People who spend long days at a desk want one wide screen that wraps round their view, instead of two flat ones with a gap between them. They need a curved 39-inch OLED monitor on an adjustable desk stand, with speakers built in. It is a premium product: looks and feel come first, but at 50,000 a year the cost of each piece still counts.

The panel is already chosen. Its bendable glass is 942 x 397 x 1.8 mm, weighs 1.7 kg and draws 30 W (75 W at its peak). Power comes from a 24 V, 7.5 A adapter. The monitor takes two HDMI inputs, one DisplayPort, two USB-A devices and a headset, and charges a laptop over USB-C. It works in rooms of 5 to 35 °C and must be silent.

The screen should look thin from the side. The stand must not show above it, and the desk over the base should stay usable. The screen comes off without tools, for packing or for a wall mount, and the empty stand must not spring up.

| Need | Target or limit |
|---|---|
| Screen radius | 650 to 800 mm |
| Thickness of the screen's outer ends | 8 mm at most |
| 10 N on one end of the screen | bends it 3 mm at most |
| 50 N thumb on the glass edge | no crack |
| Height travel | 100 mm or more |
| Height adjustment | 40 N at most; stays where it is left |
| Overall height, lowered | 550 mm at most |
| Tilt | 5° down to 12° up, or more |
| Swivel | 8° each way or more |
| Depth, screen upright and straight | 340 mm at most |
| Base | 300 x 270 mm at most |
| Stability | upright on a 10° slope, any direction |
| Mass | 13 kg at most |
| Force to unlatch the screen | 15 N at most |
| Wall mount | VESA 100, M4 |
| Laptop charging | 65 W |

---

## What a wide, curved head does to its stand

The ends of a curved screen reach forward, so its weight hangs well ahead of any hinge behind it. I estimate the head at 7 kg, or 69 N, centred 94 mm ahead of the tilt pin. That is 6.5 N m to balance in tilt. With neck and carriage, the lift carries about 80 N. These two figures size most of the stand.

## Thin ends that keep their curve

The glass cannot hold its own shape, so a chassis behind it must. Glass and tape take 2.8 mm. At the 8 mm limit, 5.2 mm is left for a solid ABS back. Taken as a 400 mm cantilever, it would bend 20 mm under 10 N.

Steel DC01 of 1.2 mm does better, but not as a flat sheet: I = 404 x 1.2³ / 12 = 58 mm⁴, which bends 17 mm. Four beads and two raised rims, 3 mm deep, bring I to about 1,000 mm⁴ and the bend to about 1 mm. The ends are then 7 mm thick. The price is mass: the backplate is about half of the head.

Ten upright foam strips, 340 mm long, bond the glass. They leave 28 mm of it overhanging at top and bottom, where a thumb would press. A firm 15 x 4 mm foam tape on each rim backs those edges. I estimate 17 MPa in the glass under 50 N, against 20 to 30 allowed.

## A housing that breathes

Electronics, speakers and mount sit in a PC-ABS housing in the middle, 45 mm deep with the screen. The panel's 75 W peak spreads over 0.37 m² of glass. At 10 W/m²K that is a 20 K rise from the front alone, or 55 °C in a 35 °C room. Whether the panel can take that without a fan depends on its maker's limit, which isn't in yet. Air enters through slots in the bottom wall and leaves through three rows of vents in the top.

The main board hangs in a steel shield with its sockets facing down. The full load is 175 W: 175 / 24 = 7.3 A, which calls for an 8 A jack.

## Hooks for the desk, threads for the wall

Screwing the stand to the VESA threads would need a tool. Instead, a steel head plate carries four hooks. They enter slots in the mount bracket, and the head drops 7 mm onto them. Ramps 17° off upright let the weight draw it home. A sprung button then stands under the plate's edge. Pressed fully, its spring gives 13 mm x 0.45 N/mm = 5.9 N.

The bracket has four M4 threads on a 100 mm square. They lie in a 121 mm recess that also takes a wall plate.

## Carrying 80 N at every height

A tension spring changes force as it stretches. Suppose 20 N of change over 100 mm, half of the hand's 40 N limit. The rate is then 0.2 N/mm, and 80 N needs 400 mm of stretch at mid-travel and 450 at the bottom, plus some 100 mm of coils. A column hidden behind the lowered screen has no room for that without pulleys.

Two bought constant-force strip springs of 40 N each do it in a small roll. Their rolls ride on the carriage and their ends are screwed near the column's top. The stroke is 110 mm between rubber buffers.

The carriage slides on acetal pads in rails bent from the column frame. The head's overhang puts about 11 N m on pads 156 mm long, or 106 N at each end (11 / 0.104). Dry, at a friction of 0.15, that alone costs 32 N. So the rails get damping grease, and two sprung brake shoes of 21 N each help to hold the height.

With the head off, the springs push up with about 69 N more than they carry. A wire pin through frame and carriage holds the lift down. It is stored in the column.

## Tilt and swivel without a fight

Friction alone could hold the head. But it would have to resist 6.5 N m, and tilting the screen back up would take 13 N m: 64 N at the top edge, 202 mm above the pin. The feet would lift first. A torsion spring of 4 mm wire, wound up 97° at 0.066 N m a degree, gives 6.4 N m and balances the upright head. Over the range it is up to 1.4 N m out, by estimate, and about 1.5 N m of friction is too near that to count on.

Swivel has no weight to balance, only friction. Both hinges use the same pin, bronze washers, three disc springs and locknut, squeezed to 900 N. Yoke and head plate are 3 mm S355, ordered in the cold-forming grade S355MC for their tight bends.

## A flat base

Splayed legs could reach as far as a plate, but nothing could stand on them. A 4 mm steel plate under an ABS shell, 17 mm high in all, gives a usable top and puts 1.5 kg low down. The shell measures 267 x 242 mm. A die-cast foot joins column and plate with two captive thumb screws.

## Made 50,000 times a year

- **Sheet steel:** progressive or compound dies. One thickness for each piece, and holes clear of the bends, except two in the yoke's web: 1.9 mm from the bends, they must be pierced after bending.
- **Backplate:** stretch-formed. Bent alone, it would spring open to about R1,100 by estimate. Its beads are shallow, with sloping sides.
- **Covers:** injection-moulded with draft and mostly even walls. The rear cover's 3.8 mm rim meets a 2.5 mm back, so sink marks must be checked before tooling. The rear cover needs two slides for its grooves, vents and socket windows.
- **Neck and foot:** die-cast aluminium A380, then drilled and tapped.
- **Pads, spools, light diffusers and heat sink:** extruded and sawn, so their faces have no draft.
- **Bought:** panel, strip and disc springs, speakers, joystick switch, screws, feet.

## Order of assembly

Standoffs and tapes go on the backplate, then the glass, then the end trims. Shielded board, speakers, latch and mount bracket follow, and the rear cover closes the head.

The tilt hinge is pinned with the plate swung up 85°, where its spring is nearly slack. It is then swung down and the stop pin driven in. The swivel follows.

The greased carriage slides into the frame before the buffers and the column's covers go on. The user fixes the column to the base and hooks on the head.

## Check against the brief

- **Radius:** met, 715 mm; about 722 after springback.
- **End thickness:** met, 7 mm.
- **10 N on an end:** to be tested; estimated at 1.6 mm with the whole chassis counted.
- **Thumb on the edge:** to be tested. The 17 MPa leaves out the stress of the curve itself, which the panel's maker must give.
- **Height travel and lowered height:** met, 110 and 496 mm. The column stops at 460.
- **Height force and holding:** to be tested; 20 to 25 N estimated with grease. Dry rails would miss, at about 48 N.
- **Tilt:** to be tested. The stops allow 10° down and 15° up; play and weight shift that to about 12° and 13° by estimate, only 1° above the upward target.
- **Swivel:** met, 10° each way.
- **Depth and base:** met, 304 mm, and 267 x 242 mm.
- **Slope:** to be tested; it should tip at 13.9° in its worst position. A larger base would add margin but take desk.
- **Mass:** met, 11.4 kg.
- **Unlatching:** met, about 6 N; the screen's own 69 N must then be lifted.
- **Wall mount:** met for threads and recess. The wall plate must press the latch button in flush, which takes all of its 7 mm travel, so that fit is to be tested.
- **Charging:** to be tested. The jack's 8 A rating must be confirmed on its data sheet. The USB-C port carries no video. Full load leaves only 5 W of the adapter's 180 W, so the board must cap charging or brightness if it measures higher.
- **Sockets:** not shown yet. The cover has windows for all that the brief lists, but the sockets must still be chosen and modelled.
- **Silence:** no fan is drawn; met only if the heat test passes without one.
- **Room temperature:** to be tested, at 35 °C and full load, and at 5 °C, where the grease stiffens the lift.
- **Empty stand:** missed. The lift stays down only if the user sets the lock pin, and the pin does not hold the tilt, where 6.4 - 1.5 = 4.9 N m swings the bare head plate up to its stop. Before release, the lift needs a catch that engages by itself at the bottom, because unpinned it rises with the head before the hooks let go; the tilt needs one that engages as the head comes off. The model does not have either catch yet.
- **Cost:** not costed.

One more point is open: the hinge nuts cannot be reached once the covers are on. The disc springs' 0.7 mm of squeeze has to take up the wear, and about 0.05 mm of it (0.7 x 0.1 / 1.5) uses up the tilt's spare 0.1 N m. A worn hinge may therefore let the screen sag. Before release it needs more friction in reserve, or nuts that can be reached, and then a wear test.

design.py (build123d, millimetres) builds the pieces and their assembly, and ends with product, the parts list, where each made piece names the folder of its shop programs. Its other words: bodies: what moves as one, the first standing still; joins: how the copies of a body hold; joints: a tree, each at 0 in the pose drawn; after: joints that move first; holds_by: the pair that keeps a setting, or hand, or load; lifts_off: kept on by its weight, or free to be pulled out; loose: taken away before the rest moves; stops: copies that meet at the end of a range; springs: their two ends; cables: drawn only; order: each copy with the way it comes from, and how far; show: about six seconds of the product at work; yearly: how many are made in a year; spec: the ratings, loads, sizes and flows of such a product; aside: pushed off its place meanwhile. Part 1 of 2:

FILE: design.py
"""Curved 39-inch OLED monitor on a stand that lifts, swivels and tilts."""
from functools import cache
from math import cos, degrees, hypot, radians, sin, tan

from build123d import *


SIDES = (-1, 1)
WALL, DRAFT, EDGE_R = 2, 1, 1.5  # of the mouldings

# Head: y and "depth" run back from the middle of the screen, angles run along its curve
CURVE, HALF_ANGLE = 715, 38
HEAD_H, HEAD_Z = 404, 404  # height, and its middle above the desk
PANEL_H, PANEL_T, TAPE_T, BACK_T, WING_T = 397, 1.8, 1, 1.2, 7
BACK_FRONT = PANEL_T + TAPE_T
BACK_REAR = BACK_FRONT + BACK_T
BEADS, RIM_Z, RAMP, PRESS_R = ((10, 38), (58, 85)), 172, 4, 2.4  # pressed into the backplate above and below its middle
TRIM_SIDE, TRIM_LIP = 2, 8
LIP_Z, LIP_H, LIP_T = (BEADS[1][1] + RIM_Z) / 2, RIM_Z - BEADS[1][1] - 2 * RAMP, 1.6
TRIM_TAPE_W, TRIM_TAPE_T, TRIM_TAPE_ANGLE = 6, 0.5, HALF_ANGLE - degrees((TRIM_SIDE + TRIM_LIP / 2) / CURVE)
BACK_ANGLE = HALF_ANGLE - degrees((TRIM_SIDE + 0.1) / CURVE)
TAPE_W, TAPE_L, TAPE_ANGLES = 15, 340, range(-36, 37, 8)
PANEL_ANGLE, EDGE_TAPE_Z = BACK_ANGLE - 0.08, (PANEL_H - TAPE_W) / 2 - 0.5  # a strip on each rim backs the glass's long edges
TAIL_ANGLE, TAIL_L, TAIL_W = -16, 50, 5  # slot for the panel's flat cable

# Rear cover
COVER_DEPTH, SKIRT_DEPTH, COVER_WALL, RIM_WALL, COVER_R = 45, 13.5, 2.5, 3.8, 5
COVER_TOP, SKIRT_TOP = 150, 148.5
COVER_SHAPE = (245.5, 0.65, 0.29, COVER_TOP)  # half width at y = 0, its fall with y and with z, half height
SKIRT_SHAPE = (265.5, 0.02, 0.375, SKIRT_TOP)
GROOVES, GROOVE_DEEP = (25.3, 35.7), 2
GROOVE_W, GROOVE_WAIST = 4.2, 1.5  # they and the gap under the ledge narrow towards the cover's points, for the slides' draft
VENT_PITCH, VENT_W, VENT_L, VENT_FAN = 3.4, 1.8, 3, 3.1
OPEN_VENTS = ([*range(13), *range(21, 34), *range(36, 49)], range(47))  # numbered outward from the middle
BLIND_VENTS = ([*range(13, 21), 34, 35, *range(49, 58)], range(47, 55))
SKIRT_VENTS, SKIRT_PITCH = [*range(25, 36), *range(46, 74)], 2.4
RECESS, RECESS_Y, VESA = 121, 37, 100  # VESA 100 wall mount (MIS-D: M4, a clear square of 117)
LIGHT_ANGLE, LIGHT_W, LIGHT_H, LIGHT_DEPTH, LIGHT_FLOOR = 15.3, 6, 100, COVER_DEPTH - COVER_WALL - 0.05, 6

# Seats between the backplate's beads as (angle, z), and the standoffs' lengths
MOUNT_ANGLE, SHIELD_ANGLE, TIMING_ANGLE, SPEAKER_ANGLE = 6, 9, -10, 12.5
BOARD_Z, SPEAKER_Z, SPEAKER_PITCH, VALLEY_Z = -107, -124.5, 24, (BEADS[0][1] + BEADS[1][0]) / 2
MOUNT_SEATS = [(s * MOUNT_ANGLE, z) for s in SIDES for z in (-VALLEY_Z, 0, VALLEY_Z)]
SHIELD_SEATS = [(s * SHIELD_ANGLE, BOARD_Z + z) for s in SIDES for z in (-26, 12)]
SPEAKER_SEATS = [(s * SPEAKER_ANGLE, SPEAKER_Z + k * SPEAKER_PITCH / 2) for s in SIDES for k in SIDES]
TIMING_SEATS = [(TIMING_ANGLE, k * VALLEY_Z) for k in SIDES]
COVER_SEATS = [(s * 13, k * 94) for s in SIDES for k in SIDES]
SHORT_POST, LONG_POST, COVER_POST, BOARD_POST = 8, 25, 22, 18
SEAT, HIGH_SEAT = BACK_FRONT + SHORT_POST, BACK_FRONT + LONG_POST
POST_D = {3: 4.2, 4: 7.1}
SLEEVE_D, SLEEVE_WALL, SLEEVE_L = 12, 2, HIGH_SEAT - BACK_REAR  # the cover's seats: 12 MPa on the plastic with its screws at 0.6 N m
LARGE_WASHER_D, LARGE_WASHER_T = 12, 1  # ISO 7093 M4

# Inside the head
MOUNT_T, MOUNT_W, MOUNT_H, MOUNT_Y = 2, 128, 130, RECESS_Y - COVER_WALL
COVER_PEGS = [(s * VESA / 2, 0) for s in SIDES]  # centre the cover on the bracket
SHIELD_T, SHIELD_W, SHIELD_H, SHIELD_Y = 1, 200, 72, 33
BOARD_W, BOARD_H, BOARD_T, BOARD_Y = 188, 75, 1.6, SHIELD_Y - BOARD_POST
BOARD_HOLES = [(-62, 14), (10, 14), (62, 14), (-62, -30), (0, -30), (62, -30)]  # on the board, y points down
SCALER_AT, SCALER_W, SCALER_T, STICK_AT = (-26, -9), 20, 1.6, (0, -8)
SINK_W, SINK_H, SINK_FINS = 28, 12, 6
STICK_PIVOT, STICK_D, STICK_SEAT, KNOB_D, KNOB_L = 2, 4, 6, 8, 23.5
KNOB_HOLE, KNOB_FLANGE, KNOB_FLANGE_T = 12.5, 15, 1.2
KNOB_STOP, KNOB_FLANGE_Z = 11, BOARD_POST - STICK_SEAT + 1  # the shield stops the knob sideways and inward: the switch's stroke, and 0.35 or more for tolerances
KNOB_WELL, KNOB_FLOOR = 22, 39
PORTS = {"DC": (-76, 15, 14, 6.5), "HDMI 1": (-52, 23, 14, 3.2), "HDMI 2": (-26, 23, 14, 3.2), "DisplayPort": (0, 23, 16, 4.5),
         "USB-C": (22, 15, 10, 1.6), "USB-A 1": (42, 19, 12, 3.5), "USB-A 2": (63, 19, 12, 3.5), "Headset": (81, 11, 11, 2.5)}  # x, room for the plug, height over the board
PORT_EDGE, BAY_W, BAY_H = BOARD_H / 2 + 1, 178, 21  # the sockets' mouths, and the sunk bay round them
LEADS = {"Video": (-31.25, -34.5), "Panel power": (-76, -22.5), "Left light": (-87, -31.2), "Left speaker": (38, -31.2),
         "Right speaker": (48, -31.2), "Right light": (82, -31.2)}  # sockets that open to the board's top edge

# Head plate and latch
PLATE_T, PLATE_W, PLATE_H, CHEEK_H, BEND_R = 3, 60, 82, 34, 2.5
HOOK_X, HOOK_L, HOOK_RISE, HOOK_LEAD, HOOK_PLAY, DROP = 36, 8, 6, 3, 0.5, 7
RAMP_LEAD, HOOK_LAND = 1.5, 1  # the inner ramp stands 17 degrees off upright, above an upright land: the head's weight slides it home
HOOKS = ((35, 14), (-29, 10))  # the edge that carries the head, and the height under it: unequal, so that the head goes on one way up
THROAT, FUNNEL = PLATE_T + 0.6, 55  # of the hooks' slots in the rear cover
HOOD_SCREWS = [(s * 20, k * 36) for s in SIDES for k in SIDES]
BUTTON_W, BUTTON_H, BUTTON_FLANGE, BUTTON_OUT, BUTTON_TRAVEL = 24, 17, 2.5, 4, 7
FINGER_H, FINGER_OUT = BUTTON_H - DROP - 0.6, BUTTON_TRAVEL
BUTTON_Y, BUTTON_Z = MOUNT_Y - MOUNT_T, -(PLATE_H + BUTTON_H) / 2 - 0.4
LATCH_WIRE, LATCH_OD, LATCH_COILS, LATCH_FREE, LATCH_FITTED = 0.6, 9.5, 4, 18, 12

# Hinges
TILT_Y, SWIVEL_Y, TILT_UP, TILT_DOWN, SWIVEL = 61, 90, 15, 10, 10
ARM = SWIVEL_Y - TILT_Y
PLATE_Y = RECESS_Y - TILT_Y  # the head plate's face, from the tilt axis
PIN_D, PIN_PITCH, PIN_L, PIN_THREAD, PIN_TIP, PIN_HEAD, PIN_SQUARE = 8, 1.25, 51.5, 8, 0.8, (16, 3), (9, 2.8)
PIN_HOLE = 8.2
SPACER_D, SPACER_FLAT, SPACER_L, WASHER_D, WASHER_T = 27.5, 8.5, 30.4, 18, 0.8
DISCS, DISC_T, DISC_CONE = 3, 0.9, 0.12  # opposed, and squeezed 0.7 in all: 900 N, for 1.5 N m of friction in tilt and 1.9 in swivel
YOKE_T, YOKE_NOSE, YOKE_FRONT, KEY_W, WEB_HOLE = 3, 13, 16, 6, 3.2
YOKE_IN = SPACER_L / 2 + PLATE_T + WASHER_T  # half the room between the cheeks, and between web and key plate
YOKE_OUT = YOKE_IN + YOKE_T
PLATE_OPEN, YOKE_OPEN = 0.4, 1  # degrees that the cheeks are bent open, to take spacer and washers with play; the locknut draws them in
STOP_D, STOP_L, STOP_R, STOP_ANGLE = 4, 45, 11.5, -45  # angles run up from the rear
STOP_AT = STOP_R * cos(radians(STOP_ANGLE)), STOP_R * sin(radians(STOP_ANGLE))
COIL_WIRE, COIL_R, COIL_PITCH, COIL_PRELOAD = 4, 17, 4.2, 97  # 6.4 N m upright, as the head's weight; 0.066 N m a degree
COIL_START, COIL_END = 90, 175  # where the legs leave the coil
COIL_ANGLE = 6 * 360 + COIL_END - COIL_START
COIL_LEGS = (YOKE_FRONT + 6, (-PLATE_Y - PLATE_T + (COIL_R + COIL_WIRE / 2) * cos(radians(COIL_END))) / sin(radians(COIL_END)))

# Neck: y runs back from the swivel axis
STUB_W, STUB_FRONT, STUB_BACK, BARREL_D, BARREL_TOP = 54, 11.5, 16, 18, YOKE_IN - WASHER_T
NECK_W, NECK_FRONT, NECK_SHOULDER, NECK_POINT = 65, -24, 8.5, 16
HOOD_W, HOOD_R, HOOD_PLATE_W, HOOD_LAP = 69.5, 32, 90, 12.5
NECK_TOP = HOOD_R + 0.7 + WALL
STEM_X, STEM_Z = 22, 10
STEM_SCREWS = [(s * STEM_X, k * STEM_Z) for s in SIDES for k in SIDES]
NECK_BOSSES = [(s * 13, 0) for s in SIDES]

# Base
BASE_FRONT, BASE_BACK = -90, 152.5
BASE_CORNERS = [(91, BASE_FRONT), (135, 79.5), (68, 143.5)]
BASE_RIM, BASE_TOP, FOOT_H, BASE_T = 3, 17, 5, 4
SOLE_Z = FOOT_H + BASE_T
BASE_SCREWS = [(s * x, y) for s in SIDES for x, y in ((45, -72), (100, 20), (80, 105))]
FEET = [(s * x, y) for s in SIDES for x, y in ((76, -76), (114, 74), (58, 128))]

# Column: y runs back from its front face
COLUMN_Y, SHOULDER_R = 107.5, 14
COLUMN_LOW, COLUMN_HIGH = (BASE_TOP + 0.3, 72, 40, 25), (460, 69, 27.5, 17.5)  # z, half width, depth in the middle and at the side
LIFT = 110
FRAME_W, FRAME_D, FRAME_T, FRAME_LIP, FRAME_Y, FRAME_TOP = 100, 13, 2, 10, 5.5, 454
WEB_Y = FRAME_Y + FRAME_T
CARRIAGE_W, CARRIAGE_T, CARRIAGE_TOP, CARRIAGE_LOW = 90, 4, 22, -142
CARRIAGE_Y = FRAME_Y + (FRAME_D - CARRIAGE_T) / 2
PAD_L, PAD_PLAY = 156, 0.2
SLOT_W, SLOT_L = 10.5, LIFT + 35  # too narrow for a finger
STRIP_W, STRIP_T, ROLL_R, ROLL_Z, ROLL_PITCH = 31, 0.45, 9.8, -108, 24  # each of two springs: three strips of 0.15, coiled to 100 thicknesses
SPOOL_D, SPOOL_BORE, SPOOL_L, AXLE_D, AXLE_L = 16.5, 8.3, 33, 8, 50
CARRIAGE_REAR = CARRIAGE_Y + CARRIAGE_T
ROLL_Y, ROLLS = CARRIAGE_REAR + AXLE_D / 2, [ROLL_Z + k * ROLL_PITCH / 2 for k in SIDES]
SADDLE_IN, SADDLE_OUT, SADDLE_H, SADDLE_HOLES = 17.5, 39, 46, [(33.5, k * 18) for k in SIDES]
SADDLE_SCREWS = [(s * x, ROLL_Z + z) for s in SIDES for x, z in SADDLE_HOLES]
SHOE_X, SHOE_D, SHOE_L = 33, 8, 6
BRAKE_WIRE, BRAKE_OD, BRAKE_COILS, BRAKE_FREE, BRAKE_FITTED = 0.8, 7.6, 5, 17.5, 9.5  # 21 N on each shoe
BUFFER_D, BUFFER_BORE, BUFFER_T, COLLAR_H, ANCHOR_Z = 18, 8, 5, 1.7, 440
BUFFER_SEATS = [(0, HEAD_Z + CARRIAGE_LOW - LIFT - BUFFER_D / 2), *((s * 30, HEAD_Z + CARRIAGE_TOP + BUFFER_D / 2) for s in SIDES)]
COLLARS = [*BUFFER_SEATS, (0, ANCHOR_Z)]
LOCK_D, LOCK_IN, LOCK_R, LOCK_GRIP, LOCK_Z, STOW_Z = 3, 16, 6, 25, -52, 140
LOCK_HOLES = [(s * STEM_X, z) for s in SIDES for z in (HEAD_Z - LIFT + LOCK_Z, STOW_Z)]  # the upper ones pin the carriage down, the lower ones store the pin
COLUMN_SCREWS = [(s * 30, z) for s in SIDES for z in (120, 449)]
FOOT_SCREWS = [(s * 28, z) for s in SIDES for z in (28, 84)]
THUMB_SCREWS, PEGS = [(s * 20, 29) for s in SIDES], [(s * 31, 15) for s in SIDES]
FOOT_W, FOOT_WALL, FOOT_TOP, FOOT_BACK, FOOT_BOSS = 76, 6.5, 94, 36, 19
THUMB_D, THUMB_L, THUMB_WAIST = 6, 22, 12.5

UP, DOWN = (Align.CENTER, Align.CENTER, Align.MIN), (Align.CENTER, Align.CENTER, Align.MAX)
REAR, FRONT, RIGHT, UNDER = Rot(-90, 0, 0), Rot(90, 0, 0), Rot(0, 90, 0), Rot(180, 0, 0)  # where a piece's z points


def upright(y):
    """The plane at y, seen from behind: across, up, and its normal to the rear."""
    return Plane((0, y, 0), x_dir=(-1, 0, 0), z_dir=(0, 1, 0))


def around(angle, depth, z=0):
    """A place on the screen's curve, with y pointing out of its back."""
    return Pos(0, -CURVE, z) * Rot(0, 0, -angle) * Pos(0, CURVE + depth, 0)


def on_curve(seat, depth):
    return around(seat[0], depth, seat[1]) * REAR


def mirrored(points):
    """A symmetric outline from its right half."""
    return [*points, *((-x, y) for x, y in reversed(points) if x)]


def swept(section, angle):
    """A section in (depth, z), as a sketch or as points, run along the curve to that angle on both sides."""
    with BuildPart() as part:
        with BuildSketch(Plane(around(angle, 0) * Plane.YZ.location)):
            add(section if isinstance(section, Sketch) else Face(Wire.make_polygon(section)))
        revolve(axis=Axis((0, -CURVE, 0), (0, 0, 1)), revolution_arc=2 * angle)
    return part.part


def layer(front, back, height=HEAD_H, angle=HALF_ANGLE):
    return swept([(front, -height / 2), (back, -height / 2), (back, height / 2), (front, height / 2)], angle)


def bent(middle, thickness, radius=BEND_R):
    """The section of a sheet that is bent along a middle line."""
    with BuildSketch() as section:
        with BuildLine():
            FilletPolyline(*middle, radius=radius + thickness / 2)
        trace(line_width=thickness)
    return section.sketch


def ring(outside, bore, height):
    with BuildPart() as part:
        Cylinder(outside / 2, height, align=UP)
        Hole(bore / 2)
    return part.part


# ---- Screen

def make_panel():  # driver films, source boards and graphite sheet are drawn as part of the glass
    return layer(0, PANEL_T, PANEL_H, PANEL_ANGLE)


def tape_strip(width, length, thickness):
    with BuildPart() as part:
        with BuildSketch():
            RectangleRounded(width, length, 2)
        extrude(amount=thickness)
    return part.part


def make_panel_tape():
    return tape_strip(TAPE_W, TAPE_L, TAPE_T)


def make_edge_tape():  # cut from the roll, and drawn as it lies between the glass and the backplate's rim
    return layer(PANEL_T, WING_T - BACK_T, TAPE_W, PANEL_ANGLE)


BACK_HOLES = [*((seat, POST_D[4]) for seat in MOUNT_SEATS + COVER_SEATS + SPEAKER_SEATS + [(0, BUTTON_Z)]),
              *((seat, POST_D[3]) for seat in SHIELD_SEATS + TIMING_SEATS)]


def back_section(front=0):
    """Four beads, and a raised rim at top and bottom whose flange guards the edge of the glass."""
    low, high, edge = BACK_FRONT + BACK_T / 2, WING_T - BACK_T / 2, (HEAD_H - BACK_T) / 2
    beads = [point for a, b in BEADS for point in ((a, low), (a + RAMP, high), (b - RAMP, high), (b, low))]
    half = [*beads, (RIM_Z, low), (RIM_Z + RAMP, high), (edge, high), (edge, front)]
    return bent([(depth, z) for z, depth in mirrored(half[::-1])], BACK_T, PRESS_R)


def make_backplate():
    with BuildPart() as part:
        add(swept(back_section(), BACK_ANGLE))
        for seat, d in BACK_HOLES:
            with Locations(on_curve(seat, BACK_FRONT)):
                Cylinder(d / 2, 4 * BACK_T, mode=Mode.SUBTRACT)
        with BuildSketch(upright(WING_T)), Locations((-around(TAIL_ANGLE, BACK_FRONT).position.X, 0)):
            SlotOverall(TAIL_L, TAIL_W)
        extrude(amount=-COVER_DEPTH, mode=Mode.SUBTRACT)
    return part.part


def make_short_trim():
    with BuildPart() as part:
        with BuildSketch(Plane.YZ) as cap:
            Rectangle(WING_T, HEAD_H, align=(Align.MIN, Align.CENTER))
            fillet(cap.vertices().group_by(Axis.X)[-1], PRESS_R + BACK_T)
        extrude(amount=-TRIM_SIDE)
        with BuildSketch(Plane.YZ.offset(-TRIM_SIDE)), Locations([(BACK_REAR + WALL - LIP_T / 2, k * LIP_Z) for k in SIDES]):
            Rectangle(LIP_T, LIP_H)  # two lips, taped to the back of the backplate
        extrude(amount=-TRIM_LIP, taper=0.6)
    return part.part


def make_trim_tape():  # acrylic foam under each lip: it shears as the trim grows more than the steel
    return tape_strip(TRIM_TAPE_W, LIP_H - 2, TRIM_TAPE_T)


def profile(outline, length):
    with BuildPart() as part:
        with BuildSketch():
            Polygon(*outline, align=None)
        extrude(amount=length / 2, both=True)
    return part.part


# ---- Rear cover

def hexagon(shape, inset=0):
    """The cover's six-sided taper along y."""
    half, with_y, with_z, top = shape
    with BuildPart() as part:
        for y in (-70, 60):
            x, z = half - with_y * y - inset * hypot(1, with_y, with_z), top - inset - y * tan(radians(DRAFT))
            with BuildSketch(upright(y)):
                Polygon(*mirrored([(x - with_z * z, -z), (x, 0), (x - with_z * z, z)]), align=None)
        loft(ruled=True)
        fillet(part.edges().filter_by(lambda edge: abs(edge.tangent_at().Y) > 0.5), COVER_R - inset)
    return part.part


def well(seat, radius, depth):
    """A screw's well along y, whose floor is square to the standoff."""
    with BuildPart() as part:
        with Locations(Pos(on_curve(seat, HIGH_SEAT + COVER_WALL / 2).position) * REAR * Pos(0, 0, 10)):
            Cone(radius - 0.2, radius + 0.6, 40)
        split(bisect_by=Plane(on_curve(seat, depth)))
    return part.part


def knob_well(wall):
    """A dish for the finger, which keeps the joystick's knob below the cover's back."""
    with BuildPart() as part, Locations(Pos(STICK_AT[0], KNOB_FLOOR - wall, BOARD_Z - STICK_AT[1]) * REAR):
        Cone(KNOB_WELL / 2 + wall / 2, KNOB_WELL / 2 + wall / 2 + 6, 10, align=UP)
    return part.part


def bead_notches():
    """Where the skirt passes over the backplate's beads."""
    top = WING_T + 0.1
    return [swept([(BACK_FRONT, k * (a - 2.5)), (top, k * (a + RAMP - 0.5)), (top, k * (b - RAMP + 0.5)), (BACK_FRONT, k * (b + 2.5))], HALF_ANGLE)
            for a, b in BEADS for k in SIDES]


@cache
def cover_room():
    with BuildPart() as part:
        add(layer(0, COVER_DEPTH - COVER_WALL))
        add(hexagon(COVER_SHAPE, RIM_WALL), mode=Mode.INTERSECT)
        add(hexagon(SKIRT_SHAPE, WALL), mode=Mode.INTERSECT)
        with BuildSketch(upright(MOUNT_Y)):
            RectangleRounded(RECESS + 2 * COVER_WALL, RECESS + 2 * COVER_WALL, 6 + COVER_WALL)
        extrude(amount=12, taper=-3, mode=Mode.SUBTRACT)
        add([well(seat, 8 + WALL, HIGH_SEAT) for seat in COVER_SEATS], mode=Mode.SUBTRACT)
        add(knob_well(COVER_WALL), mode=Mode.SUBTRACT)
    return part.part


def vent_row(depth, numbers, pitch=VENT_PITCH, width=VENT_W, length=VENT_L, fan=VENT_FAN):
    """Slots along the curve; they lean further the further out they lie."""
    slots = []
    for n in {s * n for n in numbers for s in SIDES}:
        angle = degrees(n * pitch / (CURVE + depth))
        lean = length / 2 * tan(radians(fan * angle))
        corners = [(s * width / 2 - k * lean, k * length / 2) for s, k in ((-1, -1), (1, -1), (1, 1), (-1, 1))]
        slots.append(around(angle, depth) * Face(Wire.make_polygon(corners)))
    return slots

def make_rear_cover():
    with BuildPart() as part:
        reach, ledge = COVER_TOP + 2, SKIRT_DEPTH - (GROOVE_W - GROOVE_WAIST) / 2
        add(hexagon(COVER_SHAPE) & swept([(ledge, 0), (SKIRT_DEPTH, -reach), (COVER_DEPTH, -reach), (COVER_DEPTH, reach), (SKIRT_DEPTH, reach)], HALF_ANGLE))
        for depth in GROOVES:
            section = mirrored([(GROOVE_W / 2, -reach), (GROOVE_WAIST / 2, 0), (GROOVE_W / 2, reach)])
            add(swept([(depth + d, z) for d, z in section], HALF_ANGLE) - hexagon(COVER_SHAPE, GROOVE_DEEP), mode=Mode.SUBTRACT)
        add(hexagon(SKIRT_SHAPE) & layer(BACK_REAR, SKIRT_DEPTH))
        add([cover_room(), *bead_notches()], mode=Mode.SUBTRACT)
        # Stand recess with its funnels and pegs, wells, and windows in the back
        with BuildSketch(upright(RECESS_Y)):
            RectangleRounded(RECESS, RECESS, 6)
        extrude(amount=12, taper=-3, mode=Mode.SUBTRACT)
        with BuildSketch(upright(MOUNT_Y + 0.5)):
            add(hook_slots(THROAT, 0.3))
        extrude(amount=COVER_WALL, taper=-FUNNEL, mode=Mode.SUBTRACT)
        with Locations(upright(MOUNT_Y)), Locations(COVER_PEGS):
            Cone(1.8, 2, 2.5, align=DOWN)
        add([knob_well(0), *(well(seat, 8, HIGH_SEAT + COVER_WALL) for seat in COVER_SEATS)], mode=Mode.SUBTRACT)
        with BuildSketch(Plane.XZ):
            add([mount_openings(4.5), hook_slots(THROAT, 0.3)])
            with Locations([(p.X, p.Z) for p in (on_curve(seat, HIGH_SEAT + COVER_WALL / 2).position for seat in COVER_SEATS)]):
                SlotOverall(7.5, 5.2)
            with Locations((STICK_AT[0], BOARD_Z - STICK_AT[1])):
                Circle(KNOB_HOLE / 2)
            with GridLocations(2 * around(LIGHT_ANGLE, COVER_DEPTH - COVER_WALL).position.X, 0, 2, 1):
                Rectangle(LIGHT_W + 0.2, LIGHT_H + 0.4)
        extrude(amount=-COVER_DEPTH, mode=Mode.SUBTRACT)
        # Port bay and windows, air inlets and speaker slots in the bottom
        with BuildSketch(Plane.XY.offset(-COVER_TOP + 6)), Locations((0, BOARD_Y + 4)):
            RectangleRounded(BAY_W, BAY_H, 2)
        add(extrude(amount=-8, taper=-DRAFT, mode=Mode.PRIVATE) - hexagon(COVER_SHAPE, GROOVE_DEEP), mode=Mode.SUBTRACT)
        with BuildSketch(Plane.XY.offset(-COVER_TOP + 6)):
            for x, width, height, rise in PORTS.values():
                with Locations((x, BOARD_Y + rise)):
                    RectangleRounded(width, height, 2)
        extrude(amount=-8, taper=-DRAFT, mode=Mode.SUBTRACT)
        inlets = vent_row(GROOVES[1], range(13), 14, 11, fan=0) + vent_row(GROOVES[0], range(9, 14), 14, 11, fan=0)
        # Three rows of vents in the top
        vents = vent_row(SKIRT_DEPTH - 3.5, SKIRT_VENTS, SKIRT_PITCH, SKIRT_PITCH / 2, 4, 0)
        vents += [slot for row in zip(GROOVES, OPEN_VENTS) for slot in vent_row(*row)]
        blind = [slot for row in zip(GROOVES, BLIND_VENTS) for slot in vent_row(*row)]
        add([Solid.extrude(Pos(0, 0, z) * slot, (0, 0, 8)) for z, slots in ((-COVER_TOP - 1, inlets), (COVER_TOP - 7, vents), (COVER_TOP - GROOVE_DEEP - 1, blind))
             for slot in slots], mode=Mode.SUBTRACT)
    return part.part


def make_cover_sleeve():  # stands on the backplate round a shorter standoff, and seats the floor of a screw's well
    return ring(SLEEVE_D, SLEEVE_D - 2 * SLEEVE_WALL, SLEEVE_L)


def diffuser_outline():
    """A flange under the cover's wall, a bar that fills its window, and a shelf for the light strip."""
    half, lean = LIGHT_W / 2 / cos(radians(LIGHT_ANGLE)), COVER_WALL * tan(radians(LIGHT_ANGLE))
    shelf = [(-7, -LIGHT_FLOOR - 1.5), (5, -LIGHT_FLOOR - 1.5), (5, -LIGHT_FLOOR), (-5.5, -LIGHT_FLOOR), (-5.5, -1.5)]
    return [*shelf, (7, -1.5), (7, 0), (half, 0), (half - lean, COVER_WALL), (-half - lean, COVER_WALL), (-half, 0), (-7, 0)]


def make_diffuser():
    return profile(diffuser_outline(), LIGHT_H)


# ---- Inside the head

def hat(width, top, angle, thickness, height, seats, hole):
    """A bridge of sheet whose two feet lie on the backplate's standoffs."""
    foot, x = around(angle, SEAT + thickness / 2), (width - thickness) / 2
    heel = foot.position.Y + (foot.position.X - x) * tan(radians(angle))
    toe = (foot * Pos(8, 0)).position
    with BuildPart() as part:
        with BuildSketch():
            add(bent(mirrored([(x, top - thickness / 2), (x, heel), (toe.X, toe.Y)][::-1]), thickness, thickness))
        extrude(amount=height / 2, both=True)
        with Locations([on_curve(seat, SEAT) for seat in seats]):
            Cylinder(hole / 2, 4 * thickness, mode=Mode.SUBTRACT)
    return part.part


def mount_openings(screw_hole):
    """VESA holes and the latch button's window."""
    with BuildSketch() as sketch:
        with GridLocations(VESA, VESA, 2, 2):
            Circle(screw_hole / 2)
        with Locations((0, BUTTON_Z)):
            RectangleRounded(BUTTON_W + 0.6, BUTTON_H + 0.6, 2)
    return sketch.sketch


def hook_slots(width, beyond=0):
    with BuildSketch() as sketch:
        for z, height in HOOKS:
            with Locations([(s * HOOK_X, z - (height + DROP) / 2) for s in SIDES]):
                Rectangle(width, height + DROP + 2 * beyond)
    return sketch.sketch


def make_mount_bracket():
    with BuildPart() as part:
        add(hat(MOUNT_W, MOUNT_Y, MOUNT_ANGLE, MOUNT_T, MOUNT_H, MOUNT_SEATS, 4.5))
        with BuildSketch(upright(MOUNT_Y - MOUNT_T)):
            add([mount_openings(5.4), hook_slots(THROAT + 0.4)])
            with Locations(COVER_PEGS):
                Circle(2.15)
        extrude(amount=MOUNT_T, mode=Mode.SUBTRACT)
    return part.part


def make_shield():
    with BuildPart() as part:
        add(hat(SHIELD_W, SHIELD_Y, SHIELD_ANGLE, SHIELD_T, SHIELD_H, [(a, z - BOARD_Z) for a, z in SHIELD_SEATS], 3.4))
        with BuildSketch(Plane(Pos(0, SHIELD_Y, 0) * REAR)):
            with Locations(BOARD_HOLES):
                Circle(POST_D[3] / 2)
            with Locations(STICK_AT):
                Circle(KNOB_STOP / 2)
            with Locations((LEADS["Video"][0], -SHIELD_H / 2)):
                RectangleRounded(36, 20, 3)  # a finger reaches the flat cable's lock
            with Locations(SCALER_AT, (-SCALER_AT[0], SCALER_AT[1])), GridLocations(8, 8, 5, 4):
                Circle(2)
        extrude(amount=-SHIELD_T, mode=Mode.SUBTRACT)
    return part.part


def make_main_board():
    with BuildPart() as part:
        with BuildSketch():
            Rectangle(BOARD_W, BOARD_H)
            with Locations(BOARD_HOLES):
                Circle(1.6, mode=Mode.SUBTRACT)
            for port, behind_mouth, d in (("Headset", 3.5, 1.5), ("Headset", 10.5, 1.5), ("DC", 3, 1.6)):
                with Locations((PORTS[port][0], PORT_EDGE - behind_mouth)):
                    Circle(d / 2, mode=Mode.SUBTRACT)  # for the sockets' pegs
        extrude(amount=BOARD_T)
    return part.part


def make_scaler():
    return Box(SCALER_W, SCALER_W, SCALER_T, align=UP)


def sink_outline():
    fin, base = 1.5, 2.5
    pitch = (SINK_W - fin) / (SINK_FINS - 1)
    gaps = [SINK_W / 2 - fin - n * pitch for n in range(SINK_FINS - 1)]
    teeth = [p for x in gaps for p in ((x, SINK_H), (x, base), (x - pitch + fin, base), (x - pitch + fin, SINK_H))]
    return [(-SINK_W / 2, 0), (SINK_W / 2, 0), (SINK_W / 2, SINK_H), *teeth, (-SINK_W / 2, SINK_H)]


def make_heat_sink():
    return profile(sink_outline(), SINK_W)


def make_joystick_body():
    with BuildPart() as part:
        Box(10, 10, 2 * STICK_PIVOT, align=UP)
        with Locations((0, 0, STICK_PIVOT / 2)):
            Cylinder(STICK_D / 2 + 0.4, 2 * STICK_PIVOT, align=UP, mode=Mode.SUBTRACT)
    return part.part


def make_joystick_stem():
    with BuildPart() as part:
        with Locations((0, 0, STICK_PIVOT / 2 + 0.2)):
            Cylinder(STICK_D / 2, 10, align=UP)
    return part.part


def make_joystick_knob():
    """Pressed on the stem; its flange lies between the shield and the rear cover."""
    bore, radius, under, over = STICK_D / 2 - 0.05, KNOB_D / 2, KNOB_FLANGE_Z, KNOB_FLANGE_Z + KNOB_FLANGE_T
    with BuildPart() as part:
        with BuildSketch(Plane.XZ):
            Polygon((bore, 0), (radius - 0.3, 0), (radius, under), (KNOB_FLANGE / 2, under), (KNOB_FLANGE / 2, over), (radius, over),
                    (radius - 0.2, KNOB_L), (0, KNOB_L), (0, KNOB_L - WALL), (1.4, KNOB_L - WALL), (1.7, 5.2), (bore, 5.2), align=None)
        revolve(axis=Axis.Z)
        fillet(part.edges().sort_by(Axis.Z)[-1], 1.5)
    return part.part


def make_timing_board():  # its parts as three blocks
    with BuildPart() as part:
        with BuildSketch():
            Rectangle(44, 2 * VALLEY_Z + 12)
            with GridLocations(0, 2 * VALLEY_Z, 1, 2):
                Circle(1.6, mode=Mode.SUBTRACT)
        extrude(amount=BOARD_T)
        with BuildSketch(Plane.XY.offset(BOARD_T)):
            Rectangle(17, 17)
            with GridLocations(36, 0, 2, 1):
                Rectangle(6, 44)
        extrude(amount=2.5)
    return part.part


def make_speaker():  # driver, mouth and grommets are left out
    with BuildPart() as part:
        with BuildSketch():
            RectangleRounded(60, 40, 4)
        extrude(amount=18)
        with Locations((0, 0, 18)), GridLocations(0, SPEAKER_PITCH, 1, 2):
            CounterBoreHole(2.25, 5, 18 - WALL)
    return part.part


def make_light_strip():
    with BuildPart() as part:
        Box(8, LIGHT_H, 0.6, align=UP)
        with GridLocations(0, LIGHT_H / 6, 1, 6):
            Box(5, 5, 2, align=UP)
    return part.part


def button_body(inset):
    """A nose that stands under the head plate, and a finger pad below it; inset, it is the room inside."""
    with BuildPart() as part:
        for height, out in ((BUTTON_H, BUTTON_OUT), (FINGER_H, FINGER_OUT)):
            with BuildSketch(Plane.XY.offset(-inset)), Locations((0, (BUTTON_H - height) / 2)):
                RectangleRounded(BUTTON_W - 2 * inset, height - 2 * inset, 2 - inset / 2)
            extrude(amount=RECESS_Y + out - BUTTON_Y, taper=0.6)
    return part.part


def make_latch_button():
    with BuildPart() as sleeve:  # runs on the latch post, which stops a rib across its bore
        with Locations((0, 0, BACK_REAR + LATCH_FITTED - BUTTON_Y)):
            Cone(5.05, 5.35, 30, align=UP)
            Cone(POST_D[4] / 2 + 0.25, POST_D[4] / 2 - 0.05, 30, align=UP, mode=Mode.SUBTRACT)
        with BuildSketch(Plane.XY.offset(HIGH_SEAT + BUTTON_TRAVEL - BUTTON_Y)):
            Rectangle(8, 1.1)
        extrude(amount=6, taper=-DRAFT)
        add(button_body(1) + Box(BUTTON_W, BUTTON_H, 20, align=DOWN, mode=Mode.PRIVATE), mode=Mode.INTERSECT)
    with BuildPart() as part:
        with BuildSketch():
            RectangleRounded(BUTTON_W + 2 * BUTTON_FLANGE, BUTTON_H + 2 * BUTTON_FLANGE, 2)
        extrude(amount=-1.5)
        add(button_body(0))
        add(button_body(1.6), mode=Mode.SUBTRACT)
        add(sleeve)
    return part.part


def make_latch_spring():  # a coil round the latch post, drawn as a tube
    return ring(LATCH_OD, LATCH_OD - 2 * LATCH_WIRE, LATCH_FITTED)


# ---- Tilt hinge, about its axis; under the hood

def make_head_plate():
    x, middle, back = SPACER_L / 2 + PLATE_T / 2, PLATE_Y + PLATE_T / 2, PLATE_Y + PLATE_T
    catch, half = MOUNT_Y - MOUNT_T - HOOK_PLAY - TILT_Y, CHEEK_H / 2
    bar = PLATE_H / 2 - half - PLATE_T
    with BuildPart() as hooks:
        with BuildSketch():
            add(bent(mirrored([(HOOK_X, catch - HOOK_L), (HOOK_X, middle)]), PLATE_T))
        extrude(amount=PLATE_H / 2, both=True)
        with BuildSketch(Plane.YZ):
            for z, height in HOOKS:  # chamfers steer the nose into its slot, and a steep ramp lets the weight draw the head home
                with Locations((catch, z)):
                    Polygon((-HOOK_L, HOOK_LEAD - height), (HOOK_LEAD - HOOK_L, -height), (10, -height), (10, 0), (0, 0), (0, HOOK_LAND),
                            (-RAMP_LEAD, HOOK_RISE), (HOOK_LEAD - HOOK_L, HOOK_RISE), (-HOOK_L, HOOK_RISE - HOOK_LEAD), align=None)
        extrude(amount=2 * HOOK_X, both=True, mode=Mode.INTERSECT)
    with BuildPart() as part:
        with BuildSketch():
            add(bent(mirrored([(x, 20), (x, middle)]), PLATE_T))
        extrude(amount=half, both=True)
        with BuildSketch(Plane.YZ):
            Rectangle(-PLATE_Y, CHEEK_H, align=(Align.MAX, Align.CENTER))
            Circle(half)
            Circle(PIN_HOLE / 2, mode=Mode.SUBTRACT)
            play = degrees(0.2 / STOP_R)  # the slot's ends meet the stop pin
            SlotArc(Edge.make_circle(STOP_R, start_angle=STOP_ANGLE - TILT_DOWN + play, end_angle=STOP_ANGLE + TILT_UP - play), STOP_D + 0.4, mode=Mode.SUBTRACT)
        extrude(amount=2 * x, both=True, mode=Mode.INTERSECT)
        with BuildSketch(upright(PLATE_Y)):
            Rectangle(SPACER_L - 2 * BEND_R, PLATE_H)
            with GridLocations(0, PLATE_H - bar, 1, 2):
                RectangleRounded(PLATE_W, bar, 1.5)
        extrude(amount=PLATE_T)
        add(hooks)
        with BuildSketch(upright(back)), Locations(HOOD_SCREWS):
            Circle(1.5)
        extrude(amount=-PLATE_T, mode=Mode.SUBTRACT)
    return part.part


def hood_body(inset):
    """The hood's barrel and its flare to the head; inset, it is the room inside, open at both ends."""
    radius, back, lean = HOOD_R - inset, PLATE_Y + PLATE_T - inset, tan(radians(0.6))
    with BuildPart() as part:
        with BuildSketch():
            Polygon(*mirrored([(HOOD_W / 2 - inset, back), (NECK_W / 2 - 0.2 - inset, 0), (NECK_W / 2 - 0.6 - inset, 35)]), align=None)
        extrude(amount=2 * HOOD_R, both=True)
        with BuildSketch(Plane.YZ):
            Circle(radius)
            Polygon((back, -radius + back * lean), (0, -radius), (0, radius), (back, radius - back * lean), align=None)
            if inset:
                with Locations((HOOD_LAP, 0)):
                    Rectangle(HOOD_R, 2 * HOOD_R, align=(Align.MIN, Align.CENTER))
        extrude(amount=HOOD_W, both=True, mode=Mode.INTERSECT)
        if not inset:
            sides = part.faces().filter_by(lambda face: abs(face.normal_at().X) > 0.9)
            fillet(sides.edges().filter_by(lambda edge: edge.center().Y > back + 1 and abs(edge.center().Y) > 1), EDGE_R)
    return part.part


def make_hood():
    with BuildPart() as part:
        add(hood_body(0))
        with BuildSketch(upright(PLATE_Y + PLATE_T)):
            RectangleRounded(HOOD_PLATE_W, PLATE_H, 5)
            with Locations(HOOD_SCREWS):
                Circle(1.7, mode=Mode.SUBTRACT)
        extrude(amount=WALL)
        add(hood_body(WALL), mode=Mode.SUBTRACT)
    return part.part


def make_yoke():
    x, low = YOKE_IN + YOKE_T / 2, -YOKE_OUT - 1
    heel = ARM + (STUB_FRONT - YOKE_OUT * sin(radians(SWIVEL))) / cos(radians(SWIVEL))  # meets the neck's stub
    with BuildPart() as part:
        with BuildSketch(Plane.XZ):
            add(bent(mirrored([(x, low), (x, x)]), YOKE_T))
        extrude(amount=2 * ARM, both=True)
        with BuildSketch(Plane.YZ):
            Polygon((0, -YOKE_NOSE), (20, low), (heel, low), (heel, YOKE_OUT), (YOKE_FRONT, YOKE_OUT), (YOKE_FRONT, YOKE_NOSE), (0, YOKE_NOSE), align=None)
            Circle(YOKE_NOSE)
            Circle(PIN_HOLE / 2, mode=Mode.SUBTRACT)
            with Locations(STOP_AT):
                Circle(STOP_D / 2, mode=Mode.SUBTRACT)
            with Locations((ARM, low)):
                Rectangle(KEY_W + 0.2, 2 * (YOKE_T + 2), mode=Mode.SUBTRACT)  # for the key plate's ears
        extrude(amount=YOKE_OUT, both=True, mode=Mode.INTERSECT)
        web = Plane((0, ARM, YOKE_IN))
        with BuildSketch(Plane.YZ.offset(-YOKE_OUT), web):
            RectangleRounded(PIN_SQUARE[0] + 0.2, PIN_SQUARE[0] + 0.2, 1.5)
        extrude(amount=YOKE_T, mode=Mode.SUBTRACT)
        with Locations(web), Locations(NECK_BOSSES):
            Cylinder(WEB_HOLE / 2, YOKE_T, align=UP, mode=Mode.SUBTRACT)
    return part.part


def make_key_plate():
    """Keyed to the yoke: it carries the swivel pin's lower end, and keeps the turning off the disc springs and the nut."""
    with BuildPart() as part:
        with BuildSketch():
            RectangleRounded(2 * YOKE_IN - 1, WASHER_D, 3)
            RectangleRounded(2 * YOKE_OUT, KEY_W, 1)
            Circle(PIN_HOLE / 2, mode=Mode.SUBTRACT)
            with Locations(NECK_BOSSES):
                Circle(1.5, mode=Mode.SUBTRACT)
        extrude(amount=YOKE_T)
    return part.part


def make_hinge_pin():
    with BuildPart() as part:
        Cylinder(PIN_HEAD[0] / 2, PIN_HEAD[1], align=UP)
        fillet(part.edges().sort_by(Axis.Z)[-1], 1)
        with BuildSketch():
            RectangleRounded(PIN_SQUARE[0], PIN_SQUARE[0], 1.5)
        extrude(amount=-PIN_SQUARE[1])
        Cylinder(PIN_D / 2, PIN_L, align=DOWN)
        chamfer(part.edges().sort_by(Axis.Z)[0], PIN_TIP)
    return part.part


def make_spacer(length=SPACER_L):
    """The tilt spring's arbor; its flat clears the stop pin."""
    with BuildPart() as part:
        add(ring(SPACER_D, PIN_HOLE, length))
        split(bisect_by=Plane.YZ.offset(SPACER_FLAT), keep=Keep.BOTTOM)
    return part.part


def make_friction_washer():
    return ring(WASHER_D, PIN_HOLE, WASHER_T)


def coil_path():
    """The tilt spring's wire about z: the leg on the yoke, the coil, the leg on the head plate."""
    height = COIL_PITCH * COIL_ANGLE / 360
    coil = Edge.make_helix(COIL_PITCH, height, COIL_R).moved(Pos(0, 0, -height / 2) * Rot(0, 0, COIL_START))
    first, last = (Vector(0, leg).rotate(Axis.Z, angle) for leg, angle in zip(COIL_LEGS, (COIL_START, COIL_END)))
    return Wire([Edge.make_line(coil @ 0 - first, coil @ 0), coil, Edge.make_line(coil @ 1, coil @ 1 + last)])


def make_tilt_spring():
    path = coil_path()
    with BuildPart() as part:
        with BuildSketch(Plane(path @ 0, z_dir=path % 0)):
            Circle(COIL_WIRE / 2)
        sweep(path=path)
    return part.part


# ---- Neck, about the swivel axis

STEM_END = COLUMN_Y + CARRIAGE_Y - SWIVEL_Y

def neck_casting():
    with BuildPart() as part:
        with Locations(Rot(0, 0, 0), UNDER):
            Cone(BARREL_D / 2, BARREL_D / 2 - 0.4, BARREL_TOP, align=UP)
        with BuildSketch(), Locations((0, STUB_FRONT)):
            Rectangle(8, 8)
        extrude(amount=BARREL_TOP, both=True, taper=1.5)
        with BuildSketch(Plane.YZ):
            Polygon((STUB_FRONT, 0), (STUB_FRONT + 0.4, -BARREL_TOP), (STUB_BACK, -BARREL_TOP), (STUB_BACK, BARREL_TOP), (STUB_FRONT + 0.4, BARREL_TOP), align=None)
        stub = extrude(amount=STUB_W / 2, both=True, mode=Mode.PRIVATE)
        with BuildSketch(upright(0)):
            Polygon(*mirrored([(STUB_W / 2 - 0.4, -BARREL_TOP), (STUB_W / 2, 0), (STUB_W / 2 - 0.4, BARREL_TOP)]), align=None)
        add(stub & extrude(amount=STUB_BACK, mode=Mode.PRIVATE))
        with Locations(upright(STUB_BACK)), Locations(STEM_SCREWS):  # four bosses through the column's two slots
            Cone(4.4, 4.1, STEM_END - STUB_BACK, align=UP)
        with BuildSketch(upright(STUB_BACK)), GridLocations(2 * STEM_X, 0, 2, 1):
            Rectangle(4, 2 * STEM_Z)
        extrude(amount=STEM_END - STUB_BACK, taper=2)
        with Locations(upright(STEM_END)), Locations(STEM_SCREWS):
            Cone(1.1, 1.55, 9, align=DOWN, mode=Mode.SUBTRACT)
        with Locations(Rot(0, 0, 0), UNDER):
            Cone(3.3, 3.9, BARREL_TOP, align=UP, mode=Mode.SUBTRACT)
    return part.part


STEM_TAP, STEM_DRILL = 10.5, 13


def make_neck():
    with BuildPart() as part:
        add(neck_casting())
        Cylinder(PIN_HOLE / 2, 2 * BARREL_TOP, mode=Mode.SUBTRACT)
        with Locations(upright(STEM_END)), Locations(STEM_SCREWS):
            Hole(2, STEM_TAP)
            Cylinder(1.65, STEM_DRILL, align=DOWN, mode=Mode.SUBTRACT)
    return part.part


def neck_body(inset):
    with BuildPart() as part:
        with BuildSketch():
            Polygon(*mirrored([(NECK_W / 2, NECK_FRONT - 10), (NECK_W / 2, NECK_SHOULDER), (0, NECK_POINT)]), align=None)
            offset(amount=-inset, kind=Kind.INTERSECTION)
        extrude(amount=NECK_TOP - inset, taper=0.6)
        fillet(part.edges().group_by(Axis.Z)[-1], EDGE_R - inset / 2)
    return part.part


@cache
def neck_room():
    """The hollow of a neck cover, with its mouths for the hood and for the stub."""
    with BuildPart() as part:
        add(neck_body(WALL))
        with Locations((0, -ARM, 0)):
            Cylinder(NECK_TOP - WALL - 0.1, 2 * NECK_W, rotation=(0, 90, 0))
        with BuildSketch(upright(NECK_SHOULDER - 5)):
            Polygon(*mirrored([(NECK_W / 2 - WALL - 0.5, 0), (NECK_W / 2 - WALL - 1.3, YOKE_IN)]), align=None)
        extrude(amount=NECK_POINT)
    return part.part


def neck_shell():
    with BuildPart() as part:
        add(neck_body(0))
        split(bisect_by=upright(NECK_FRONT))
        add(neck_room(), mode=Mode.SUBTRACT)
    return part.part


def make_upper_neck_cover():
    height = NECK_TOP - WALL - YOKE_OUT
    with BuildPart() as part:
        add(neck_shell())
        with Locations((0, 0, YOKE_OUT)), Locations(NECK_BOSSES):  # bosses on the yoke's web
            Cone(2.9, 3.05, height, align=UP)
            Cone(1.2, 1.1, height, align=UP, mode=Mode.SUBTRACT)
        with Locations((0, 0, NECK_TOP - WALL)):  # keeps the swivel pin's square in the web while its nut goes on
            Cone(1, 1.15, height - PIN_HEAD[1] - 0.3, align=DOWN)
    return part.part


def make_lower_neck_cover():  # drawn bottom up, with two screw wells that stand on the key plate
    height = NECK_TOP - WALL - YOKE_OUT
    with BuildPart() as part:
        add(neck_shell())
        with Locations((0, 0, YOKE_OUT)), Locations(NECK_BOSSES):
            Cone(4.5, 4.7, height, align=UP)
            Hole(1.7, WALL)
            with Locations((0, 0, WALL)):
                Cone(3, 3.2, height, align=UP, mode=Mode.SUBTRACT)
    return part.part


# ---- Column

def column_outline(inset):
    (low, wide, *_), (high, narrow, *_) = COLUMN_LOW, COLUMN_HIGH
    with BuildSketch() as sketch:
        Polygon(*mirrored([(wide - inset, low), (narrow - inset, high - inset)]), align=None)
        fillet(sketch.vertices().group_by(Axis.Y)[-1], SHOULDER_R - inset)
    return sketch.sketch


@cache
def column_body(inset):
    """The column's outside; inset, it is the room inside, open at the bottom."""
    with BuildPart() as part:
        for z, half, middle, side in (COLUMN_LOW, COLUMN_HIGH):
            with BuildSketch(Plane.XY.offset(z)):
                with BuildLine():
                    arc = ThreePointArc((half + 1, side - inset), (0, middle - inset), (-half - 1, side - inset))
                    Polyline(arc @ 1, (-half - 1, 0), (half + 1, 0), arc @ 0)
                make_face()
        loft(ruled=True)
        with BuildSketch(upright(0)):
            add(column_outline(inset))
            with Locations((0, COLUMN_LOW[0])):
                Trapezoid(2 * (COLUMN_LOW[1] - inset), 5, 90, align=(Align.CENTER, Align.MAX))
        extrude(amount=COLUMN_LOW[2], taper=DRAFT, mode=Mode.INTERSECT)
        bow = max(part.faces(), key=lambda face: face.area)
        fillet(bow.edges().filter_by(lambda edge: edge.center().Z > COLUMN_LOW[0] + 1), EDGE_R - inset / 2)
    return part.part


def make_column_back():
    with BuildPart() as bosses:
        with Locations(upright(WEB_Y)), Locations(COLUMN_SCREWS):
            Cone(3.5, 3.9, 35, align=UP)
            Cone(1.4, 1.05, 35, align=UP, mode=Mode.SUBTRACT)
        add(column_body(WALL / 2), mode=Mode.INTERSECT)
    with BuildPart() as part:
        add(column_body(0))
        add(column_body(WALL), mode=Mode.SUBTRACT)
        add(bosses)
    return part.part


def lift_slots():
    """Slots for the neck, and holes for the lock pin."""
    with BuildSketch() as sketch:
        with Locations([(s * STEM_X, HEAD_Z - LIFT / 2) for s in SIDES]):
            SlotOverall(SLOT_L, SLOT_W, rotation=90)
        with Locations(LOCK_HOLES):
            Circle(LOCK_D / 2 + 0.15)
    return sketch.sketch


def make_column_front():
    with BuildPart() as part:
        with BuildSketch(upright(0)):
            add(column_outline(WALL + 0.2))
            add(lift_slots(), mode=Mode.SUBTRACT)
        extrude(amount=WALL)
        with BuildSketch(upright(WALL)), Locations([(s * (FRAME_W / 2 - 8), (BASE_TOP + FRAME_TOP) / 2) for s in SIDES]):
            Rectangle(1.2, FRAME_TOP - BASE_TOP - 20)
        extrude(amount=FRAME_Y - WALL, taper=DRAFT)
        with Locations(upright(0)), Locations(COLUMN_SCREWS):
            Cone(5.7, 5.5, FRAME_Y, align=UP)
            Cone(3.9, 3.8, FRAME_Y - WALL, align=UP, mode=Mode.SUBTRACT)
            Hole(2, FRAME_Y)
    return part.part


def frame_channel():
    x, front, back = (FRAME_W - FRAME_T) / 2, FRAME_Y + FRAME_T / 2, FRAME_Y + FRAME_D - FRAME_T / 2
    with BuildPart() as part:
        with BuildSketch(Plane.XY.offset(SOLE_Z)):
            add(bent(mirrored([(FRAME_W / 2 - FRAME_LIP, back), (x, back), (x, front)]), FRAME_T, FRAME_T))
        extrude(amount=FRAME_TOP - SOLE_Z)
        with BuildSketch(upright(FRAME_Y)):
            add(lift_slots())
            with Locations(FOOT_SCREWS + COLUMN_SCREWS):
                Circle(2.25)
            with Locations(COLLARS):
                Circle(2)
        extrude(amount=FRAME_T, mode=Mode.SUBTRACT)
    return part.part


def make_column_frame():
    with BuildPart() as part:
        add(frame_channel())
        with Locations([Pos(x, FRAME_Y, z) * FRONT for x, z in COLLARS]):
            add(ring(4 + FRAME_T, 4, COLLAR_H))  # drawn collars lengthen the M4 threads
    return part.part


PAD_Z = (CARRIAGE_TOP + CARRIAGE_LOW) / 2


def make_carriage():
    with BuildPart() as part:
        with BuildSketch():
            with Locations((0, PAD_Z)):
                RectangleRounded(CARRIAGE_W + 4, CARRIAGE_TOP - CARRIAGE_LOW, 1.5)
                with GridLocations(CARRIAGE_W + 4, 0, 2, 1):
                    Rectangle(4, PAD_L + 0.6, mode=Mode.SUBTRACT)
            with Locations((0, ROLL_Z)):
                RectangleRounded(SPOOL_L + 1, ROLL_PITCH + 2 * ROLL_R + 3, 1.5, mode=Mode.SUBTRACT)
                with GridLocations(2 * SHOE_X, 0, 2, 1):
                    Circle(SHOE_D / 2 + 0.15, mode=Mode.SUBTRACT)
            with Locations(STEM_SCREWS + [(s * STEM_X, LOCK_Z) for s in SIDES]):
                Circle(2.25, mode=Mode.SUBTRACT)
            with Locations(SADDLE_SCREWS):
                Circle(2, mode=Mode.SUBTRACT)
        extrude(amount=CARRIAGE_T)
    return part.part


def pad_outline():
    x, y, slot = FRAME_W / 2 - FRAME_T - PAD_PLAY - CARRIAGE_W / 2, FRAME_D / 2 - FRAME_T - PAD_PLAY, CARRIAGE_T / 2 + 0.1
    half = [(0, slot), (-4.5, slot), (-4.5, y), (x - 1.3, y), (x, y - 1.3)]
    return [*half, *((u, -v) for u, v in reversed(half))]


def make_slide_pad():  # runs in damping grease, as the brake shoes do
    return profile(pad_outline(), PAD_L)


def make_lift_spring(n):  # about its roll, whose turns are drawn as one ring
    rise, front = ANCHOR_Z - HEAD_Z - ROLLS[n], WEB_Y + n * STRIP_T - ROLL_Y  # the upper spring's tail lies on the lower one's
    tail = [(-ROLL_R, 0), (front, ROLL_PITCH / 2), (front, rise + 8)]
    with BuildPart() as part:
        with BuildSketch(Plane.YZ):
            Circle(ROLL_R)
            Circle(SPOOL_D / 2, mode=Mode.SUBTRACT)
            Polygon(*((y + STRIP_T, z) for y, z in tail), *tail[::-1], align=None)
        extrude(amount=STRIP_W / 2, both=True)
        with Locations(upright(front)), Locations((0, rise)):
            Hole(2.25, ROLL_R)
    return part.part


def make_spool():
    return ring(SPOOL_D, SPOOL_BORE, SPOOL_L)


def saddle_room():
    """Tunnels for the ends of both axles, and a pocket for the brake's spring."""
    with BuildPart() as part:
        with BuildSketch(), GridLocations(0, ROLL_PITCH, 1, 2):
            Rectangle(AXLE_L + 0.6, AXLE_D + 0.3)
        extrude(amount=AXLE_D + 0.1, taper=DRAFT)
        with Locations((SHOE_X, 0)):
            Cone(BRAKE_OD / 2 + 0.35, BRAKE_OD / 2 + 0.2, WEB_Y + SHOE_L + BRAKE_FITTED - CARRIAGE_REAR, align=UP)
    return part.part


def make_saddle():
    inner = (Align.MIN, Align.CENTER)
    with BuildPart() as part:
        with BuildSketch(), Locations((SADDLE_IN, 0)):
            RectangleRounded(SADDLE_OUT - SADDLE_IN, SADDLE_H, 2, align=inner)
        extrude(amount=WALL, taper=DRAFT)
        with BuildSketch(), Locations([(SADDLE_IN, k * ROLL_PITCH / 2) for k in SIDES]):
            Rectangle(AXLE_L / 2 + 0.3 + WALL - SADDLE_IN, AXLE_D + 0.3 + 2 * WALL, align=inner)
        extrude(amount=AXLE_D + WALL, taper=DRAFT)
        with Locations((SHOE_X, 0)):
            Cone(5.8, 5.6, 11, align=UP)
        add(saddle_room(), mode=Mode.SUBTRACT)
        with Locations(SADDLE_HOLES):
            Hole(2.25, WALL)
    return part.part


def make_brake_shoe():
    return Cylinder(SHOE_D / 2, SHOE_L, align=UP)


def make_brake_spring():  # a coil, drawn as a tube
    return ring(BRAKE_OD, BRAKE_OD - 2 * BRAKE_WIRE, BRAKE_FITTED)


def make_lock_pin():  # holds the lift down for packing, and while the head is off
    with BuildPart() as part:
        with BuildLine(Plane.YZ):
            FilletPolyline((LOCK_IN, 0), (-LOCK_R, 0), (-LOCK_R, -LOCK_GRIP), radius=LOCK_R)
        with BuildSketch(upright(LOCK_IN)):
            Circle(LOCK_D / 2)
        sweep()
    return part.part


def make_buffer():
    return ring(BUFFER_D, BUFFER_BORE, BUFFER_T)


def foot_outline(room=0):
    return mirrored([(FOOT_W / 2 + room, WEB_Y), (FOOT_W / 2 + room, 20 + room), (27 + room, FOOT_BACK + room)])
